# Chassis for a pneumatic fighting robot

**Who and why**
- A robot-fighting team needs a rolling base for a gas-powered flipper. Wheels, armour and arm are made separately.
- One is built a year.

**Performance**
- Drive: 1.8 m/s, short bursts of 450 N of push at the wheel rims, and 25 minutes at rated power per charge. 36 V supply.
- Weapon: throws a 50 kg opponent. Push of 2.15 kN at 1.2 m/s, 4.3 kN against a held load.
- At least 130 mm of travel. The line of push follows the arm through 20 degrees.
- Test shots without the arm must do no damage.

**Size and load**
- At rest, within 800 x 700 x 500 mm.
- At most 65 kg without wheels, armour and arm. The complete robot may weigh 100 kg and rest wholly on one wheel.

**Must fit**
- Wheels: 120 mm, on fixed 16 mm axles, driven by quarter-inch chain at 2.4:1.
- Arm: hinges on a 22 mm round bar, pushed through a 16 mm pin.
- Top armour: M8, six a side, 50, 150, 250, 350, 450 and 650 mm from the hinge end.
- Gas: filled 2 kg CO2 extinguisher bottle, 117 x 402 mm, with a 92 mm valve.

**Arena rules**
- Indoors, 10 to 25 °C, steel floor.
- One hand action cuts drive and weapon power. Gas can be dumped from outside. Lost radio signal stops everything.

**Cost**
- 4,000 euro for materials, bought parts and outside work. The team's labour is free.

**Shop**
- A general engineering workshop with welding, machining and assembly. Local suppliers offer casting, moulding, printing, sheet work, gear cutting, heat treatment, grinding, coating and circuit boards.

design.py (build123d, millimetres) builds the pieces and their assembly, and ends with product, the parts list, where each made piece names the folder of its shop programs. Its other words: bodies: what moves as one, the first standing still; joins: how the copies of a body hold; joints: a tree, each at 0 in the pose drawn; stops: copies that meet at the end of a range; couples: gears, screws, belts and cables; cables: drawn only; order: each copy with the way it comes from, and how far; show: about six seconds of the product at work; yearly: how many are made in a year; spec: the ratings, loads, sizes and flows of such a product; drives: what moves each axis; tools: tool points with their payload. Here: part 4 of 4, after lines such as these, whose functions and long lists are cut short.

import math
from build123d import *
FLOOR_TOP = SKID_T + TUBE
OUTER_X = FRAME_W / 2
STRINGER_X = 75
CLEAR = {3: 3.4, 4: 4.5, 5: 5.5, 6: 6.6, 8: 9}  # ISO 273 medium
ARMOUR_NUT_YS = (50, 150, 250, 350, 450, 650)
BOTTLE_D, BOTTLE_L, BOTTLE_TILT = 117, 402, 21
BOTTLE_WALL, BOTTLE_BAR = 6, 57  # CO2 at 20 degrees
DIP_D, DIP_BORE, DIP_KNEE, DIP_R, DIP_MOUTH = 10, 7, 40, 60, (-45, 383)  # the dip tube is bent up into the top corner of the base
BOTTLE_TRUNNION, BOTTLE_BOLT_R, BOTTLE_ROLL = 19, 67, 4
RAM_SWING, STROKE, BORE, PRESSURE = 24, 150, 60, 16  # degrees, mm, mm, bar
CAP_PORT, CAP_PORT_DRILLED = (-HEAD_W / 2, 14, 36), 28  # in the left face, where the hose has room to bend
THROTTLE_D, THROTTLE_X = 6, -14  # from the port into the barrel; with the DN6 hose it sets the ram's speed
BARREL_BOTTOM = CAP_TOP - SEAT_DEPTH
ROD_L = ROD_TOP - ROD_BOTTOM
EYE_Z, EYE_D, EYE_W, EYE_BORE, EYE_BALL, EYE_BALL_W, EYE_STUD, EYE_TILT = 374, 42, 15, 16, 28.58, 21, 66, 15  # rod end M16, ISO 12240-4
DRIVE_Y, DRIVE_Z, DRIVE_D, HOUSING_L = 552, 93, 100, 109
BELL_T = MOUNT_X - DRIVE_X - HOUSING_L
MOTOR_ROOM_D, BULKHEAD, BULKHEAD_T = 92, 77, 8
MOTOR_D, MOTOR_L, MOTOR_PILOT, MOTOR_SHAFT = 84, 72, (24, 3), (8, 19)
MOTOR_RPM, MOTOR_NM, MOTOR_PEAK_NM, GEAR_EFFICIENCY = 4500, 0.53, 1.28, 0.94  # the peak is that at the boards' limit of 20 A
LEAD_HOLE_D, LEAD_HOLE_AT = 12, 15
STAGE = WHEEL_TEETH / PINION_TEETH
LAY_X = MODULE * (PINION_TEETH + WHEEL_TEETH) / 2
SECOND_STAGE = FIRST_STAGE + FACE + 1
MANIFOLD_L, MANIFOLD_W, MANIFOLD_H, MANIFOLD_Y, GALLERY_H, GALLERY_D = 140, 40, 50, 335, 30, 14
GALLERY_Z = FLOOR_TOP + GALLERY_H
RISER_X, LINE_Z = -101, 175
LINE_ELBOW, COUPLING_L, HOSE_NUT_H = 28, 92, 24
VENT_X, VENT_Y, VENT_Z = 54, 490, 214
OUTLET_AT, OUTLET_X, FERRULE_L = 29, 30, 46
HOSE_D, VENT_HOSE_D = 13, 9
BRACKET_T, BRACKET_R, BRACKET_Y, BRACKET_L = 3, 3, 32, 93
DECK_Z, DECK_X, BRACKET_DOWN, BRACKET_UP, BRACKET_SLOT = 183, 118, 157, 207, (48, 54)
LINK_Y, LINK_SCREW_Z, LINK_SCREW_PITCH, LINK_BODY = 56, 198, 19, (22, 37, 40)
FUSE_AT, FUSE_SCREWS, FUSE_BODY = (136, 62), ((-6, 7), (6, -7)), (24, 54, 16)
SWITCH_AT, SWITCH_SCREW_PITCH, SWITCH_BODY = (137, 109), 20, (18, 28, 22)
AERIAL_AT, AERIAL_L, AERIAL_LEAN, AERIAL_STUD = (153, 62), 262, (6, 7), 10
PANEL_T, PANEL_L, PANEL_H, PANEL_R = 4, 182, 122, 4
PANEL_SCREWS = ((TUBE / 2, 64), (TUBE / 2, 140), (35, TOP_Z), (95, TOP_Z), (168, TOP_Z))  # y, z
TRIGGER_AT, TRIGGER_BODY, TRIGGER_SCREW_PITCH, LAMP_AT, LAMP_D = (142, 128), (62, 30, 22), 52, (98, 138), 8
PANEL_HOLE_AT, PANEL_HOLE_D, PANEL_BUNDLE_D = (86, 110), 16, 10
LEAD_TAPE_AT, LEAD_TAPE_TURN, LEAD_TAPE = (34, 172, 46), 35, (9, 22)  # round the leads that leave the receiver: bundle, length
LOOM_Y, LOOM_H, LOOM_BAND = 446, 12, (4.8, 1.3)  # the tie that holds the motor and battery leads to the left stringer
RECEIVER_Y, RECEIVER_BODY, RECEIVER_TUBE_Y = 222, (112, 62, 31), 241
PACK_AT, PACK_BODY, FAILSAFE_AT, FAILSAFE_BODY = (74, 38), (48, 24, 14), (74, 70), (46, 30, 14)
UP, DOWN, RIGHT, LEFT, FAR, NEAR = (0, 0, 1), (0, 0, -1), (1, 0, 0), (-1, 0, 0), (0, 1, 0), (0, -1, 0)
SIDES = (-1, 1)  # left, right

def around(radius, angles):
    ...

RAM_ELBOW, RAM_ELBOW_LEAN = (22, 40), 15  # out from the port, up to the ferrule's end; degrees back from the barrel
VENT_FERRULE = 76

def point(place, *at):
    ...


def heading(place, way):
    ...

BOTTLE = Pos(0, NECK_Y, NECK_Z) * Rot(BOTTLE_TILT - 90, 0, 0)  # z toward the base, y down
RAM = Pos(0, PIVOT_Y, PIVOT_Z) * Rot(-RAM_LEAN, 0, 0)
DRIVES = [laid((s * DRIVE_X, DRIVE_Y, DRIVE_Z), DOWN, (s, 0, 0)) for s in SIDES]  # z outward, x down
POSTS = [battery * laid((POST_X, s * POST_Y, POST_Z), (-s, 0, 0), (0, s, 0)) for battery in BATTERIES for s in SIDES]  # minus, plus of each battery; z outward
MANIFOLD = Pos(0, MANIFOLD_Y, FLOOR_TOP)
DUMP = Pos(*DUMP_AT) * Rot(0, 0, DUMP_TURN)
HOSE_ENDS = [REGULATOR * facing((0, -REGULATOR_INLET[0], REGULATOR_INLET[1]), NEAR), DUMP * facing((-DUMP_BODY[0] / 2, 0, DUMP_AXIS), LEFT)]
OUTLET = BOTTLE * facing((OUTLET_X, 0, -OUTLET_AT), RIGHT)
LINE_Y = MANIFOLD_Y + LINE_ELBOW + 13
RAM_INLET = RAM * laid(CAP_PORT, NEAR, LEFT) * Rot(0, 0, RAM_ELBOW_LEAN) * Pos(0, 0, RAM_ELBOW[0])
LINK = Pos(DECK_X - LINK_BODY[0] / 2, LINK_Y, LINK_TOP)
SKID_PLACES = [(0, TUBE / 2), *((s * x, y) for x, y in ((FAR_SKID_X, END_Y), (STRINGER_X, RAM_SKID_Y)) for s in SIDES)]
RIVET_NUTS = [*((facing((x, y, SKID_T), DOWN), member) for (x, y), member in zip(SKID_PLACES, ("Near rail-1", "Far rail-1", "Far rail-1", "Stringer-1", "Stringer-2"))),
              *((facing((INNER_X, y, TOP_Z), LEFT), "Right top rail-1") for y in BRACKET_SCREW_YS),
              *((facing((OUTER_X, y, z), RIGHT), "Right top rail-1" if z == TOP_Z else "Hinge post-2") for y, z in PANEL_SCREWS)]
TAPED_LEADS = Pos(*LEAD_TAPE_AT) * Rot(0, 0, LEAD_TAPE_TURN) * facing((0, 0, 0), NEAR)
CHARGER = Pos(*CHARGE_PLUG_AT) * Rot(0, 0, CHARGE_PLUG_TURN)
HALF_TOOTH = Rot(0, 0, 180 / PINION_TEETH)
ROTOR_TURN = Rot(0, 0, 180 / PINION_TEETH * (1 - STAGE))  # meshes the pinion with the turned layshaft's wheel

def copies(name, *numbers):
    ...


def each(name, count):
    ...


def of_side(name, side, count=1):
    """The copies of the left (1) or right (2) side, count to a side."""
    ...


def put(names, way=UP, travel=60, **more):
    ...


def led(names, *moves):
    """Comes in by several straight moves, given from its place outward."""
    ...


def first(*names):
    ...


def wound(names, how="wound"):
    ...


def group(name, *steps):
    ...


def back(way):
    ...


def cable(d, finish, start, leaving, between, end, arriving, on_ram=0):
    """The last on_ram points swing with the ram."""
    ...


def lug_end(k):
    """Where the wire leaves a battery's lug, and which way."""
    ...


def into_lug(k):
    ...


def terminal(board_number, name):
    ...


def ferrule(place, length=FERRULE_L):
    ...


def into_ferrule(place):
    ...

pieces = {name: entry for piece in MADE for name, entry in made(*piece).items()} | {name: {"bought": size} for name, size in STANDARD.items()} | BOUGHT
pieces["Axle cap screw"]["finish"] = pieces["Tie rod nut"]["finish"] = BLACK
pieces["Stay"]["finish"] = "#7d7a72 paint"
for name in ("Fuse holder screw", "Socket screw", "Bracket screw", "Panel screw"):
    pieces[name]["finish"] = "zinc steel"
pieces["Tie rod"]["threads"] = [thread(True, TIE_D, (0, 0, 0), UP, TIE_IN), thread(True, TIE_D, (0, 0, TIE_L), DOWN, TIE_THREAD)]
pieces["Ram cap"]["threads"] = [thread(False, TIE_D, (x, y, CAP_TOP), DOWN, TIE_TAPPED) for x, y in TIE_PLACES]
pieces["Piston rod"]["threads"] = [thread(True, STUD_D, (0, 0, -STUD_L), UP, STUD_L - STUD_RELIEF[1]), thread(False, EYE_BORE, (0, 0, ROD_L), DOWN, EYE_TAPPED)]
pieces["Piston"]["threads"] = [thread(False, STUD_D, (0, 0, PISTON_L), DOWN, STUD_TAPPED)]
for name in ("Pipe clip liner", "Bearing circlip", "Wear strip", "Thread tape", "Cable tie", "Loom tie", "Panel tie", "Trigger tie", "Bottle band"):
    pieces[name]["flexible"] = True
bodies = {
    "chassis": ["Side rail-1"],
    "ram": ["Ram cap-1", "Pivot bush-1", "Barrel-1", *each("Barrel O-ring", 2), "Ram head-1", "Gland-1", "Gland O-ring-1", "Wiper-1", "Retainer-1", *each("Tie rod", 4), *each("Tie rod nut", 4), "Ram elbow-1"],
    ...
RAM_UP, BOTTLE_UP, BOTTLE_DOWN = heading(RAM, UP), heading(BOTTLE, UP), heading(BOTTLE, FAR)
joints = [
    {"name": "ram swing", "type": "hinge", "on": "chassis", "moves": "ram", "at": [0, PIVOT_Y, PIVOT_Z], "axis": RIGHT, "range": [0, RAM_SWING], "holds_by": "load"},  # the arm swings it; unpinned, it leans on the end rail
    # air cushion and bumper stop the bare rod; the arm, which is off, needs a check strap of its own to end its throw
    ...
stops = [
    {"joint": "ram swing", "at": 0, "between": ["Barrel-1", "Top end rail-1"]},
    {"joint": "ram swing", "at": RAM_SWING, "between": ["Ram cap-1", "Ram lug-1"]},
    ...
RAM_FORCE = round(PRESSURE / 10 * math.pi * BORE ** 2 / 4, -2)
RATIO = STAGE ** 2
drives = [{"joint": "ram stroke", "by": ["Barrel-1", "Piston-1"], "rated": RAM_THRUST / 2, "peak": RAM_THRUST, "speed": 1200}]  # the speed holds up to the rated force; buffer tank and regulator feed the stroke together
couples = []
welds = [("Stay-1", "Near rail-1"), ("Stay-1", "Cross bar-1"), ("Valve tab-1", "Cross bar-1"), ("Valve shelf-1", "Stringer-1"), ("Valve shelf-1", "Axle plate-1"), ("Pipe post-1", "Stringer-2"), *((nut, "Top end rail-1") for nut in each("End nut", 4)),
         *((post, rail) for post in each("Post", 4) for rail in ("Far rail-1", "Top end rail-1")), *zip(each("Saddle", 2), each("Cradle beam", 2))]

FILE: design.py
joins = [
    ["Pivot bush-1", "Ram cap-1", "press"], ["Bumper-1", "Piston rod-1", "press"], ["Pipe clip liner-1", "Vent pipe-1", "clamp"],
    ["Cable tie-1", "Cross bar-1", "tie"], ["Loom tie-1", "Stringer-1", "tie"], *([f"Rivet nut-{n}", member, "crimp"] for n, (_, member) in enumerate(RIVET_NUTS, 1)),
    ["Piston seal-1", "Piston-1", "snap"],  # stretched into its groove
    ["Vent pipe-1", "Pipe union-1", "crimp"], ["Vent pipe-1", "Vent elbow-1", "crimp"],  # cutting rings, which their nuts draw tight
    ["Thread tape-1", "Bottle valve-1", "tie"],
    ["Bar tape-1", "Cross bar-1", "glue"], ["Short bar tape-1", "Cross bar-1", "glue"], *([tape, "Left top rail-1", "glue"] for tape in each("Rail tape", 2)),
    ["Hose tape-1", "Hose end-2", "glue"], ["Tie mount-1", "Battery-2", "glue"], *([tie, "Trigger-1", "tie"] for tie in each("Trigger tie", 2)),
    ["Receiver pack-1", "Stringer-2", "glue"], ["Failsafe-1", "Stringer-2", "glue"],  # on double-sided foam tape
]
# anaerobic sealant closes the parallel pipe threads, and sets each fitting where it points
sealed = [*((fitting, "Manifold-1") for fitting in ("Regulator-1", "Relief valve-1", "Buffer tank-1", "Solenoid valve-1", "Pipe union-1")), ("Hose end-1", "Regulator-1"), ("Hose end-2", "Dump valve-1"),
          ("Riser-1", "Solenoid valve-1"), ("Line elbow-1", "Riser-1"), ("Coupling-1", "Line elbow-1"), ("Line hose nut-1", "Coupling-1"), ("Ram elbow-1", "Ram cap-1")]
# thread locker; every other screw in a metal thread gets it too, unlisted, but those that touch polycarbonate or ABS, which it cracks, have a dry nylon patch
locked = [("Piston-1", "Piston rod-1"), ("Rod end-1", "Piston rod-1"), ("Pin screw-1", "Ram lug-1"), *((rod, other) for rod, nut in zip(each("Tie rod", 4), each("Tie rod nut", 4)) for other in ("Ram cap-1", nut))]
for k, strap_name in enumerate(("Left strap-1", "Long strap-1", "Right strap-1"), 1):
    joins += [[strap_name, f"Battery-{k}", "tie"], [strap_name, "Left top rail-1" if k == 1 else "Right top rail-1", "tie"]]  # drawn tight by its cam buckle
    joins += [[post_name, f"Battery-{k}", "glue"] for post_name in of_side("Battery post", k, 2)]  # potted in the lid
for k in (1, 2):
    joins += [[f"Band liner-{k}", "Bottle-1", "clamp"], [f"Bottle band-{k}", f"Band liner-{k}", "clamp"]]

drive_steps = []

for k, side, s in ((1, "left", -1), (2, "right", 1)):
    rail, top_rail, stringer_name, tray_name = f"Side rail-{k}", f"{side.title()} top rail-1", f"Stringer-{k}", f"{side.title()} tray-1"
    welds += [(rail, "Near rail-1"), (rail, "Far rail-1"), (top_rail, "Top end rail-1"), (top_rail, f"Hinge post-{k}"), (f"Hinge post-{k}", rail), (f"Hinge post-{k}", "Near rail-1"),
              (f"Hinge block-{k}", f"Hinge post-{k}"), (f"Hinge block-{k}", "Cross bar-1"), (stringer_name, "Near rail-1"), (stringer_name, "Far rail-1"),
              *((tube, stringer_name) for tube in each("Lug bar", 2) + each("Cross tube", 2)), *((f"Ram lug-{k}", tube) for tube in each("Lug bar", 2)),
              *((arm, other) for arm in copies("Guard arm", k, k + 2) for other in (rail, f"Guard middle-{k}")), (f"Idler arm-{k}", f"Guard arm-{k + 2}"), (f"Axle seat-{k}", f"Guard middle-{k}"),
              *((f"{plate}-{k}", other) for plate in ("Axle plate", "Motor plate") for other in (rail, top_rail)), (f"Bearer-{k}", stringer_name), (f"Bearer-{k}", f"Motor plate-{k}"),
              (tray_name, rail), (tray_name, stringer_name), *((f"{post}-{k}", other) for n, post in enumerate(("Near cradle post", "Far cradle post"), 1) for other in (stringer_name, f"Cradle beam-{n}")),
              *((nut, top_rail) for nut in of_side("Armour nut", k, len(ARMOUR_NUT_YS)))]

    lay_wheel, out_wheel = of_side("Gear wheel", k, 2)
    lay_key, out_key = of_side("Wheel key", k, 2)
    lay_rings = list(zip(of_side("Lay inner ring", k, 2), of_side("Lay outer ring", k, 2)))
    out_rings = list(zip(of_side("Output inner ring", k, 2), of_side("Output outer ring", k, 2)))
    lay, shaft, case, end_bell = f"Layshaft-{k}", f"Output shaft-{k}", f"Drive housing-{k}", f"End bell-{k}"
    bodies[f"{side} output"] = [shaft, out_wheel, out_key, *of_side("Output inner ring", k, 2), f"Sprocket-{k}", f"Sprocket key-{k}", *of_side("Sprocket set screw", k, 2)]
    bodies[f"{side} layshaft"] = [lay, lay_wheel, lay_key, *of_side("Lay inner ring", k, 2)]
    bodies[f"{side} rotor"] = [f"Armature-{k}", f"Motor pinion-{k}", f"Pinion key-{k}"]
    joints += [{"name": f"{side} {name}", "type": "hinge", "on": "chassis", "moves": f"{side} {body}", "at": point(DRIVES[k - 1], x, 0, z), "axis": RIGHT}
               for name, body, x, z in (("drive", "output", 0, HOUSING_L + BELL_T), ("layshaft", "layshaft", LAY_X, SECOND_STAGE), ("rotor", "rotor", 0, BULKHEAD))]
    couples += [{"follows": f"{side} layshaft", "drive": f"{side} drive", "ratio": -STAGE, "between": [lay, out_wheel]},
                {"follows": f"{side} rotor", "drive": f"{side} layshaft", "ratio": -STAGE, "between": [f"Motor pinion-{k}", lay_wheel]}]
    drives.append({"joint": f"{side} drive", "by": [f"Motor-{k}", f"Armature-{k}"], "rated": round(MOTOR_NM * RATIO * GEAR_EFFICIENCY, 1), "peak": round(MOTOR_PEAK_NM * RATIO * GEAR_EFFICIENCY, 1), "speed": round(6 * MOTOR_RPM / RATIO)})
    joins += [[*pair, "press"] for pair in ((f"Motor pinion-{k}", f"Armature-{k}"), (lay_wheel, lay), (out_wheel, shaft), *((inner, lay) for inner, _ in lay_rings), *((inner, shaft) for inner, _ in out_rings), *((pin, end_bell) for pin in of_side("Dowel", k, 2)))]
    joins.append([f"Drive band-{k}", case, "clamp"])
    locked += [(screw, held) for name, count, held in (("Sprocket set screw", 2, f"Sprocket-{k}"), ("Motor screw", 3, f"Motor-{k}"), ("Case screw", 3, case), ("Mount screw", 4, end_bell)) for screw in of_side(name, k, count)]

    out, inward = (s, 0, 0), (-s, 0, 0)
    rotor_key_way, key_way = (heading(DRIVES[k - 1] * turn, RIGHT) for turn in (ROTOR_TURN, HALF_TOOTH))
    drive_steps += [
        group(f"{side} motor", first(f"Motor-{k}", f"Armature-{k}"), put(f"Pinion key-{k}", rotor_key_way, 15), put(f"Motor pinion-{k}", out, 20)),
        group(f"{side} layshaft", first(lay), put(lay_key, key_way, 15), put(lay_wheel, inward, 25), put(list(lay_rings[0]), inward, 15)),
        group(f"{side} shaft", first(shaft), put(list(out_rings[0]), inward, 30), put(list(out_rings[1]), out, 45)),
        group(f"{side} bell", first(end_bell), put(list(lay_rings[1]), inward, 15), put(f"@{side} shaft", inward, 70), put(f"Bearing circlip-{k}", inward, 25), put(out_key, DOWN, 55), put(out_wheel, inward, 20),
              put(f"@{side} layshaft", inward, 25), put(of_side("Dowel", k, 2), inward, 20)),
        group(f"{side} drive", first(case), put(f"@{side} motor", inward, 105), put(of_side("Motor screw", k, 3), out, 45), put(f"@{side} bell", out, 40), put(of_side("Case screw", k, 3), out, 70),
              put(f"Grommet-{k}", UP, 15), put(f"Drive cover-{k}", inward, 15), put(of_side("Cover screw", k, 2), inward, 25), put(f"Drive band-{k}", inward, 70), put(f"Drive band bolt-{k}", FAR, 100), put(f"Drive band nut-{k}", NEAR, 25)),
        led(f"@{side} drive", (-s * 50, 0, 0), (0, 0, 220)),
        led(of_side("Mount screw", k, 4), (s * 35, 0, 0), (0, 0, 200)), put(f"Drive band screw-{k}", DOWN, 40), led(f"Sprocket key-{k}", (0, 0, -8), (s * 25, 0, 0), (0, 0, 200)), put(f"Sprocket-{k}", out, 130),
        *(put(screw, heading(DRIVES[k - 1], way), 30) for screw, way in zip(of_side("Sprocket set screw", k, 2), (RIGHT, FAR))),
    ]
joins += [[a, b, "weld"] for a, b in welds] + [[a, b, "glue"] for a, b in sealed + locked]

TALL = 260
frame_steps = [
    first("Side rail-1"), put(["Near rail-1", "Far rail-1"]), put("Side rail-2"), put(each("Stringer", 2)), put(each("Cross tube", 2)), put(["Left tray-1", "Right tray-1"]),
    group("clevis", first(*each("Lug bar", 2)), put(each("Ram lug", 2))), put("@clevis"),  # welded and reamed in line on the bench, before it goes into the frame
    put(each("Guard middle", 2)), put(each("Guard arm", 4)), put(each("Idler arm", 2) + each("Axle seat", 2)), put(each("Motor plate", 2) + each("Axle plate", 2), travel=TALL), put([*each("Bearer", 2), "Valve shelf-1", "Pipe post-1"], travel=TALL),
    put(each("Near cradle post", 2) + each("Far cradle post", 2), travel=TALL), put(each("Cradle beam", 2), travel=TALL), put(each("Saddle", 2), travel=TALL),
    put(each("Hinge post", 2) + each("Post", 4) + ["Stay-1"], travel=TALL), put("Top end rail-1"), put(["Left top rail-1", "Right top rail-1"]), put(each("Hinge block", 2)), put("Cross bar-1"), put("Valve tab-1", FAR, 30),
    put(each("Armour nut", 12)), put(each("End nut", 4), NEAR, 30),
    *(put([f"Rivet nut-{n}" for n, (place, _) in enumerate(RIVET_NUTS, 1) if heading(place, UP) == way], way, 20) for way in (DOWN, LEFT, RIGHT)),
    put(each("Skid", len(SKID_PLACES)), DOWN, 20), put(each("Skid screw", len(SKID_PLACES)), DOWN, 20), put(each("Axle cap", 2)), put(each("Axle cap screw", 4)), wound(["Bar tape-1", "Short bar tape-1", *each("Rail tape", 2)]), wound("Cable tie-1", "tied"),
]
electric_steps = [
    led("Receiver-1", (0, 0, 5), (0, -110, 0), (0, 0, 260)), put(each("Receiver screw", 2), DOWN, 40), put(["Receiver pack-1", "Failsafe-1"], UP, TALL),
    group("carrier", first("Board carrier-1"), put(each("Standoff", 8), RIGHT, 20), put(each("Standoff screw", 8), LEFT, 20), put(each("Controller board", 2), RIGHT, 40), put(each("Board screw", 8), RIGHT, 20)),
    put("@carrier", UP, TALL), put([*each("Carrier screw", 2), "Carrier foot screw-1"], LEFT, 45),
    group("bracket", first("Link bracket-1"), put("Radio switch-1"), put(each("Switch screw", 2), DOWN, 40), put("Aerial-1"), put("Aerial nut-1", DOWN, 40)),
    put("@bracket"), put(each("Bracket screw", 2), LEFT, 40),
    led("Fuse holder-1", (0, 0, -10), (-60, 0, 0), (0, 0, 100)), put(each("Fuse holder screw", 2)), put("Link socket-1"), put(each("Socket screw", 2), RIGHT, 20),
    group("panel", first("Side panel-1"), put("Trigger-1", RIGHT, 20), put(each("Trigger screw", 2), LEFT, 20), put("Power lamp-1", RIGHT, 30), put("Lamp nut-1", LEFT, 20), put("Panel grommet-1", RIGHT, 20),
          wound(each("Trigger tie", 2), "tied")),
    put("@panel", RIGHT, 140), put(each("Panel screw", len(PANEL_SCREWS)), RIGHT, 40), wound(["Panel tie-1", "Loom tie-1"], "tied"), wound("Lead tape-1"), put("Charge plug-1", NEAR, 40),
]
gas_steps = [
    group("manifold", first("Manifold-1"), put("Solenoid valve-1", LEFT, 20), put(["Regulator-1", "Relief valve-1"], UP, 20)),
    led("@manifold", (0, 0, 18), (0, -38, 0), (0, 0, 260)), put(each("Manifold screw", 2) + each("Solenoid screw", 2), DOWN, 40), led("Hose end-1", (0, -14, 0), (0, 0, 300)), led("Pipe union-1", (0, 55, 0), (0, 0, 300)),
    put(each("Bottle band", 2), back(BOTTLE_DOWN), 100), put(each("Bottle band screw", 2), BOTTLE_DOWN, 35), put(each("Band liner", 2), back(BOTTLE_DOWN), 140),
    led("Vent pipe-1", (0, 75, 0), (0, 0, 300)), put(["Pipe clip-1", "Pipe clip liner-1"], UP, 80), put("Pipe clip screw-1", LEFT, 20), led("Buffer tank-1", (0, 75, 0), (0, 0, 300)),
]
line_steps = [put("Vent elbow-1"), put("Riser-1", UP, 130), put("Line elbow-1"), put("Coupling-1", FAR, 30), put("Line hose nut-1", FAR, 30)]
battery_steps = []
for k, lugs in enumerate((["Cable lug-1", "Twin lead lug-1"], copies("Cable lug", 2, 3), ["Twin lead lug-2", "Cable lug-4"]), 1):
    ends = range(2 * k - 2, 2 * k)
    battery_steps += [
        group(f"battery {k}", first(f"Battery-{k}", *of_side("Battery post", k, 2)), put(lugs, UP, 30), *(put(f"Post bolt-{n + 1}", heading(POSTS[n], UP), 25) for n in ends),
              *(led(f"Post nut-{n + 1}", heading(POSTS[n], (0, 0, -10)), (0, 0, 30)) for n in ends)),
        put(f"@battery {k}", UP, TALL),
    ]
battery_steps += [wound(["Left strap-1", "Long strap-1", "Right strap-1"], "tied"), put(each("Buckle", 3)), put("Tie mount-1")]
bottle_steps = [
    group("dump valve", first("Dump valve-1"), put("Hose end-2", heading(DUMP, LEFT), 20), wound("Hose tape-1")), led("@dump valve", (0, 10, 0), (0, 0, 60)), put(each("Dump valve screw", 2), DOWN, 30),
    group("bottle", first("Bottle valve-1"), wound("Thread tape-1"), led("Bottle-1", heading(BOTTLE, (0, 0, DIP_KNEE)), heading(BOTTLE, (0, DIP_MOUTH[0], DIP_MOUTH[1] - DIP_KNEE)), heading(BOTTLE, (0, 0, 20)))),
    led("@bottle", [round(75 * v, 2) for v in BOTTLE_UP], (0, 0, TALL)),  # from above, into the bands, which spring open without their bolts
    put(each("Bottle band bolt", 2), heading(BOTTLE * Rot(0, 0, -BOTTLE_ROLL), RIGHT), 110), put(each("Bottle band nut", 2), heading(BOTTLE * Rot(0, 0, -BOTTLE_ROLL), LEFT), 50),
    led("Bottle hose end-1", (13, 0, 0), (0, 0, 100)),
]
RAM_DOWN = back(RAM_UP)
ram_steps = [
    group("piston", first("Piston rod-1"), put("Piston-1", RAM_DOWN, 40), wound(["Piston seal-1", "Wear strip-1"], "opened"), put("Bumper-1", RAM_UP, ROD_L + 10)),
    group("barrel", first("Barrel-1"), put("Barrel O-ring-1", RAM_DOWN, 15), put("Barrel O-ring-2", RAM_UP, 15)),
    group("gland", first("Gland-1"), put("Gland O-ring-1", RAM_DOWN, 15), put("Wiper-1", RAM_UP, 20)),
    group("ram", first("Ram cap-1"), put("Pivot bush-1", RIGHT, 60), put("Ram elbow-1", LEFT, 20), put("@barrel", RAM_UP, 20), put("@piston", RAM_UP, 220), put(each("Tie rod", 4), RAM_UP, 320),
          put("Ram head-1", RAM_UP, 120), put("@gland", RAM_UP, 80), put("Retainer-1", RAM_UP, 70), put(each("Tie rod nut", 4), RAM_UP, 60), put("Eye lock nut-1", RAM_UP, 20), put(["Rod end-1", "Rod end ball-1"], RAM_UP, 60)),
    led("@ram", heading(RAM, (0, 0, 40)), (0, -6, 0), heading(RAM, (0, 0, 320))), led("Pivot pin-1", (-100, 0, 0), (0, 10, 0), (0, 0, 250)), led("Pin screw-1", (-30, 0, 0), (0, 10, 0), (0, 0, 250)),
]

# Supply rails and what hangs on them
#   36 V, 17 Ah: three batteries in series, 6 mm2 cable; the removable link and the 40 A fuse lie between the right pair and the left battery, so the link cuts drives and weapon.
#     each board is fed by sleeved 4 mm2 leads, two to a 10 mm2 battery lug
#     left motor, 8.5 A rated, limited to 20 A in driving and braking: full bridge on controller board 1, two-core cable 2.5 mm2
#     right motor, the same: full bridge on controller board 2, two-core cable 2.5 mm2
#     solenoid valve, 0.25 A: trigger, two-core cable 0.5 mm2; the trigger and the power lamp take 36 V from the 1 A fuse on board 1, by the red and blue wires
#     the boards are alike, so the same outlet on board 2 is spare
#   12 V, 0.2 A, and 5 V, 20 mA: a converter and a regulator on each board, for its gate drivers and supply relay, and for its microcontroller
#   4.8 V, 0.1 A: receiver pack, through the radio switch to the receiver; the switch's third lead ends in the charging plug
#     all pulses go from the receiver through the failsafe, and on by three-core leads to opto-couplers on both boards and in the trigger; this rail meets no 36 V ground
#   There are no holding brakes, encoders or fans: each bridge brakes its motor and feeds the batteries.
RED, DARK, GREY, BLUE, HOSE = "#d8281a plastic", "black plastic", "#55585e plastic", "#24386e plastic", "black rubber"
SOCKET_POLES = [point(LINK, 0, s * LINK_BODY[1] / 4, -LINK_BODY[2]) for s in SIDES]
FUSE_Z = DECK_Z - BRACKET_T - FUSE_BODY[2]
RECEIVER_NEAR = RECEIVER_Y - RECEIVER_BODY[1] / 2
MOTOR_LEADS = [point(drive, -MOTOR_D / 2, 0, LEAD_HOLE_AT) for drive in DRIVES]
LEAD_TOP = DRIVE_Z + DRIVE_D / 2 + 4
RADIO_Z = FLOOR_TOP + 6  # where the leads leave the pack and the failsafe


def through_panel(angle):
    """One of six ways through the panel's grommet and tie, from inside to outside."""
    (dy, dz), = around(PANEL_BUNDLE_D / 3, [angle])
    return [(x, PANEL_HOLE_AT[0] + dy, PANEL_HOLE_AT[1] + dz) for x in (OUTER_X - 8, OUTER_X + PANEL_T + 4)]


def in_loom(dx, dz):
    """Through the tie on the left stringer, toward the valve end."""
    return [(dx - STRINGER_X, LOOM_Y + dy, FLOOR_TOP + dz) for dy in (5, -5)]


def in_tape(angle):
    """One of four ways through the tape, away from the receiver."""
    (u, v), = around(LEAD_TAPE[0] / 4, [angle])
    return [point(TAPED_LEADS, u, v, z) for z in (0, LEAD_TAPE[1])]


def at_receiver(angle):
    x, _, z = in_tape(angle)[0]
    return (x - 7, RECEIVER_NEAR, z), NEAR


def at_failsafe(side, dy):
    """The receiver's lead and the boards' leads are at its left end, the trigger's at its right."""
    return (FAILSAFE_AT[0] + side * FAILSAFE_BODY[0] / 2, FAILSAFE_AT[1] + dy, RADIO_Z), (side, 0, 0)


def at_pack(dy):
    return (PACK_AT[0] + PACK_BODY[0] / 2, PACK_AT[1] + dy, RADIO_Z), RIGHT


def under_switch(angle):
    """One of five ways through the deck."""
    (dx, dy), = around(CLEAR[8] / 3, [angle])
    return SWITCH_AT[0] + dx, SWITCH_AT[1] + dy, DECK_Z


def at_trigger(dx, dz):
    return OUTER_X + PANEL_T + dx, TRIGGER_AT[0] - TRIGGER_BODY[0] / 2, TRIGGER_AT[1] + dz


def trigger_supply(dy):
    x, y, z = terminal(1, "trigger")[0]
    return x, y + dy, z


cables = [
    # gas: bottle to regulator, firing line, vent line
    cable(HOSE_D, HOSE, *ferrule(OUTLET), [(105, 79, 147), (137, 73, 129), (150, 60, 99), (138, 46, 69), (101, 37, 52), (52, 43, 60), (22, 68, 66), (2, 120, 75), (-27, 207, 89)], *into_ferrule(HOSE_ENDS[0])),
    cable(HOSE_D, HOSE, (RISER_X, LINE_Y + COUPLING_L + HOSE_NUT_H, LINE_Z), FAR, [(-102, 516, 176), (-78, 627, 180), (-64, 653, 155)], point(RAM_INLET, 0, RAM_ELBOW[1], 0), heading(RAM_INLET, NEAR), on_ram=3),
    cable(VENT_HOSE_D, HOSE, (VENT_X, VENT_Y - VENT_FERRULE, VENT_Z), NEAR, [(52, 364, 188), (50, 315, 168), (56, 216, 131), (62, 160, 104), (95, 102, 86), (120, 52, 80), (101, 17, 82), (62, 0, 82), (20, -3, 82), (-20, 8, 84), (-62, 40, 95), (-124, 45, 95), (-152, 36, 131), (-137, 26, 167)], *into_ferrule(HOSE_ENDS[1])),
    # 36 V
    cable(5, "#b9c22e plastic", *lug_end(2), [(69, 303, 173), (64, 315, 173), (69, 327, 173)], *into_lug(5)),
    cable(7, RED, *lug_end(3), [(72, 146, 169), (71, 133, 156), (76, 110, 134), (88, 84, 123), (102, 69, 134)], SOCKET_POLES[1], UP),
    cable(7, RED, SOCKET_POLES[0], DOWN, [(95, 48, 107), (121, 44, 89), (148, 42, 107)], (FUSE_AT[0], FUSE_AT[1] - 18, FUSE_Z), UP),
    cable(7, GREY, (FUSE_AT[0], FUSE_AT[1] + FUSE_BODY[1] / 2, FUSE_Z + 7), FAR, [(130, 111, 162), (112, 119, 129), (80, 116, 104), (20, 105, 93), (-42, 90, 103), (-66, 90, 130), (-69, 102, 160), (-73, 111, 170)], *into_lug(0)),
    cable(7, RED, *lug_end(1), [(-97, 276, 219), (-124, 313, 220), (-147, 384, 204), (-150, 430, 201), (-139, 453, 187)], *terminal(1, "plus")),
    cable(7, RED, *lug_end(1), [(-99, 264, 215), (-121, 272, 226), (-149, 295, 209), (-140, 343, 195)], *terminal(2, "plus")),
    cable(5, DARK, *lug_end(4), [(60, 479, 172), (20, 478, 156), (-44, 484, 120), (-81, 487, 62), (-84, 468, 42), *in_loom(-2.6, 9.3), (-94, 409, 45), (-127, 428, 62)], *terminal(1, "minus")),
    cable(5, DARK, *lug_end(4), [(60, 475, 168), (20, 468, 148), (-42, 474, 114), (-67, 481, 65), (-75, 467, 43), *in_loom(2.6, 9.3), (-86, 400, 53), (-120, 376, 66)], *terminal(2, "minus")),
    cable(7, DARK, MOTOR_LEADS[0], UP, [(*MOTOR_LEADS[0][:2], LEAD_TOP), (-62, 544, 176), (-63, 517, 190), (-66, 478, 166), (-92, 499, 65), (-91, 485, 37), *in_loom(-3.6, 3.6), (-91, 412, 33), (-116, 406, 50)], *terminal(1, "motor")),
    cable(7, DARK, MOTOR_LEADS[1], UP, [(*MOTOR_LEADS[1][:2], LEAD_TOP), (58, 546, 173), (41, 522, 191), (11, 491, 166), (-40, 492, 121), (-66, 498, 69), (-73, 484, 38), *in_loom(3.6, 3.6), (-84, 392, 36), (-121, 370, 45), (-134, 352, 61)], *terminal(2, "motor")),
    cable(2.5, BLUE, trigger_supply(1.3), UP, [(-124, 416, 178), (-121, 456, 178), (-134, 478, 184), (-156, 456, 192), (-164, 380, 183), (-158, 304, 181), (-156, 286, 166), (-163, 281, 151), (-175, 263, 146), (-175, 190, 150), (-173, 108, 150), (-158, 72, 155), (-120, 22, 162), (-40, 6, 168), (70, 10, 166), (150, 28, 146), (162, 74, 115), *through_panel(180), (217, 77, 112), (223, 89, 117)], at_trigger(6, -8), FAR),
    cable(2.5, RED, trigger_supply(-1.3), UP, [(-124, 416, 182), (-121, 456, 182), (-134, 474, 186), (-153, 454, 192), (-161, 380, 183), (-155, 304, 181), (-153, 286, 165), (-161, 282, 147), (-172, 263, 143), (-172, 190, 147), (-170, 108, 148), (-155, 74, 158), (-118, 24, 166), (-40, 8, 172), (70, 10, 172), (152, 30, 150), (163, 74, 125), *through_panel(120), (217, 80, 115), (221, 90, 125)], at_trigger(6, -3), FAR),
    cable(3, DARK, at_trigger(6, 2), NEAR, [(199, 98, 125), (199, 92, 116), *through_panel(0)[::-1], (149, 99, 104), (60, 120, 58), (-30, 170, 66), (-54, 215, 66), (-62, 280, 60)], (RISER_X + 15, 300, GALLERY_Z), LEFT),
    cable(2, "#d8c878 plastic", at_trigger(8, 10), NEAR, [(210, 96, 127), (210, 86, 116), *through_panel(60)[::-1], (160, 92, 125)], (OUTER_X - 14, LAMP_AT[0], LAMP_AT[1] + 2), RIGHT),
    cable(2, GREY, at_trigger(8, 6), NEAR, [(217, 95, 123), (212, 89, 109), *through_panel(300)[::-1], (152, 96, 110)], (OUTER_X - 14, LAMP_AT[0], LAMP_AT[1] - 2), RIGHT),
    # 4.8 V: pack to switch, switch to receiver, charging lead
    cable(2, RED, *at_pack(-1.5), [(142, 72, 44), (143, 108, 110)], under_switch(0), UP),
    cable(2, DARK, *at_pack(1.5), [(140, 74, 44), (142, 112, 110)], under_switch(72), UP),
    cable(2, RED, *at_receiver(120), [*in_tape(120), (74, 130, 50), (126, 114, 92), (134, 112, 140)], under_switch(144), UP),
    cable(2, DARK, *at_receiver(180), [*in_tape(180), (72, 127, 50), (125, 109, 91), (138, 108, 140)], under_switch(216), UP),
    cable(2.5, RED, under_switch(288), DOWN, [(141, 98, 160), (150, 70, 152), (148, 36, 162), (120, 20, 172), (60, 12, 172), (5, 8, 155), (-28, 14, 160)], point(CHARGER, 0, 0, 0), heading(CHARGER, LEFT)),
    # signals: aerial, receiver to failsafe, failsafe to trigger and boards
    cable(2, GREY, *at_receiver(240), [*in_tape(240), (73, 122, 48), (130, 92, 108), (152, 70, 148)], (*AERIAL_AT, DECK_Z - AERIAL_STUD), UP),
    cable(4, GREY, *at_receiver(0), [*in_tape(0), (50, 130, 33), (32, 95, 31)], at_failsafe(-1, 9)[0], RIGHT),
    cable(2.5, "#7a2420 plastic", *at_failsafe(1, 0), [(118, 76, 42), (152, 83, 96), *through_panel(240), (222, 75, 108), (228, 88, 114)], at_trigger(6, -12), FAR),
    cable(2.5, GREY, *at_failsafe(-1, -6), [(10, 84, 34), (-44, 160, 50), (-60, 220, 77), (-59, 292, 98), (-59, 345, 98), (-61, 388, 90), (-90, 403, 75), (-122, 400, 76)], *terminal(1, "radio")),
    cable(2.5, GREY, *at_failsafe(-1, -2), [(12, 88, 34), (-42, 162, 52), (-55, 220, 78), (-66, 272, 88), (-96, 293, 83), (-123, 302, 83)], *terminal(2, "radio")),
]

product = {
    "name": "Pneumatic combat robot chassis",
    "yearly": 1,
    "pieces": pieces,
    "bodies": bodies,
    "joins": joins,
    "joints": joints,
    "stops": stops,
    "couples": couples,
    "drives": drives,
    "tools": [{"on": "Rod end-1", "at": point(RAM, 0, 0, EYE_Z), "payload_kg": 50}],
    "cables": cables,
    "order": frame_steps + gas_steps + line_steps + drive_steps + electric_steps + battery_steps + ram_steps + bottle_steps + [put("Link-1")],
    "show": [
        {"move": {"left drive": 720, "right drive": 720}, "seconds": 1.5, "steady": True},
        {"move": {"left drive": 1080, "right drive": 360}, "seconds": 1, "steady": True},
        {"move": {"ram stroke": STROKE, "ram swing": RAM_SWING - 4, "rod eye.turn": 30}, "seconds": 0.6},
        {"move": {"ram stroke": 0, "ram swing": 0, "rod eye.turn": 0}, "seconds": 1.6},
        {"move": {"left drive": 360, "right drive": -360}, "seconds": 1.3, "steady": True},
    ],
    "spec": {
        "grams": 58000,
        "volts": 36,
        "flows": [{"of": "carbon dioxide", "bar": BOTTLE_BAR, "in": point(BOTTLE, 0, 0, BOTTLE_L - 20), "out": point(OUTLET, 0, 0, FERRULE_L - 2), "bore": 6},
                  {"of": "carbon dioxide", "bar": PRESSURE, "in": point(HOSE_ENDS[0], 0, 0, FERRULE_L - 2), "out": (RISER_X, LINE_Y + COUPLING_L + HOSE_NUT_H - 2, LINE_Z), "bore": 6},
                  {"of": "carbon dioxide", "bar": PRESSURE, "in": point(RAM_INLET, 0, RAM_ELBOW[1] - 2, 0), "out": point(RAM, THROTTLE_X, CAP_PORT[1], BARREL_BOTTOM - 2), "bore": THROTTLE_D},
                  {"of": "carbon dioxide", "bar": PRESSURE, "in": point(MANIFOLD, 0, 0, GALLERY_H), "out": (VENT_X, VENT_Y - VENT_FERRULE + 2, VENT_Z), "bore": 5}],
        "loads": [{"in": "Barrel-1", "bar": PRESSURE}, {"in": "Manifold-1", "bar": PRESSURE}, {"on": "Rod end-1", "newtons": RAM_FORCE, "way": RAM_DOWN, "at": point(RAM, 0, 0, EYE_Z)},
                  *({"joint": drive["joint"], "newton_metres": drive["peak"]} for drive in drives[1:])],
    },
}
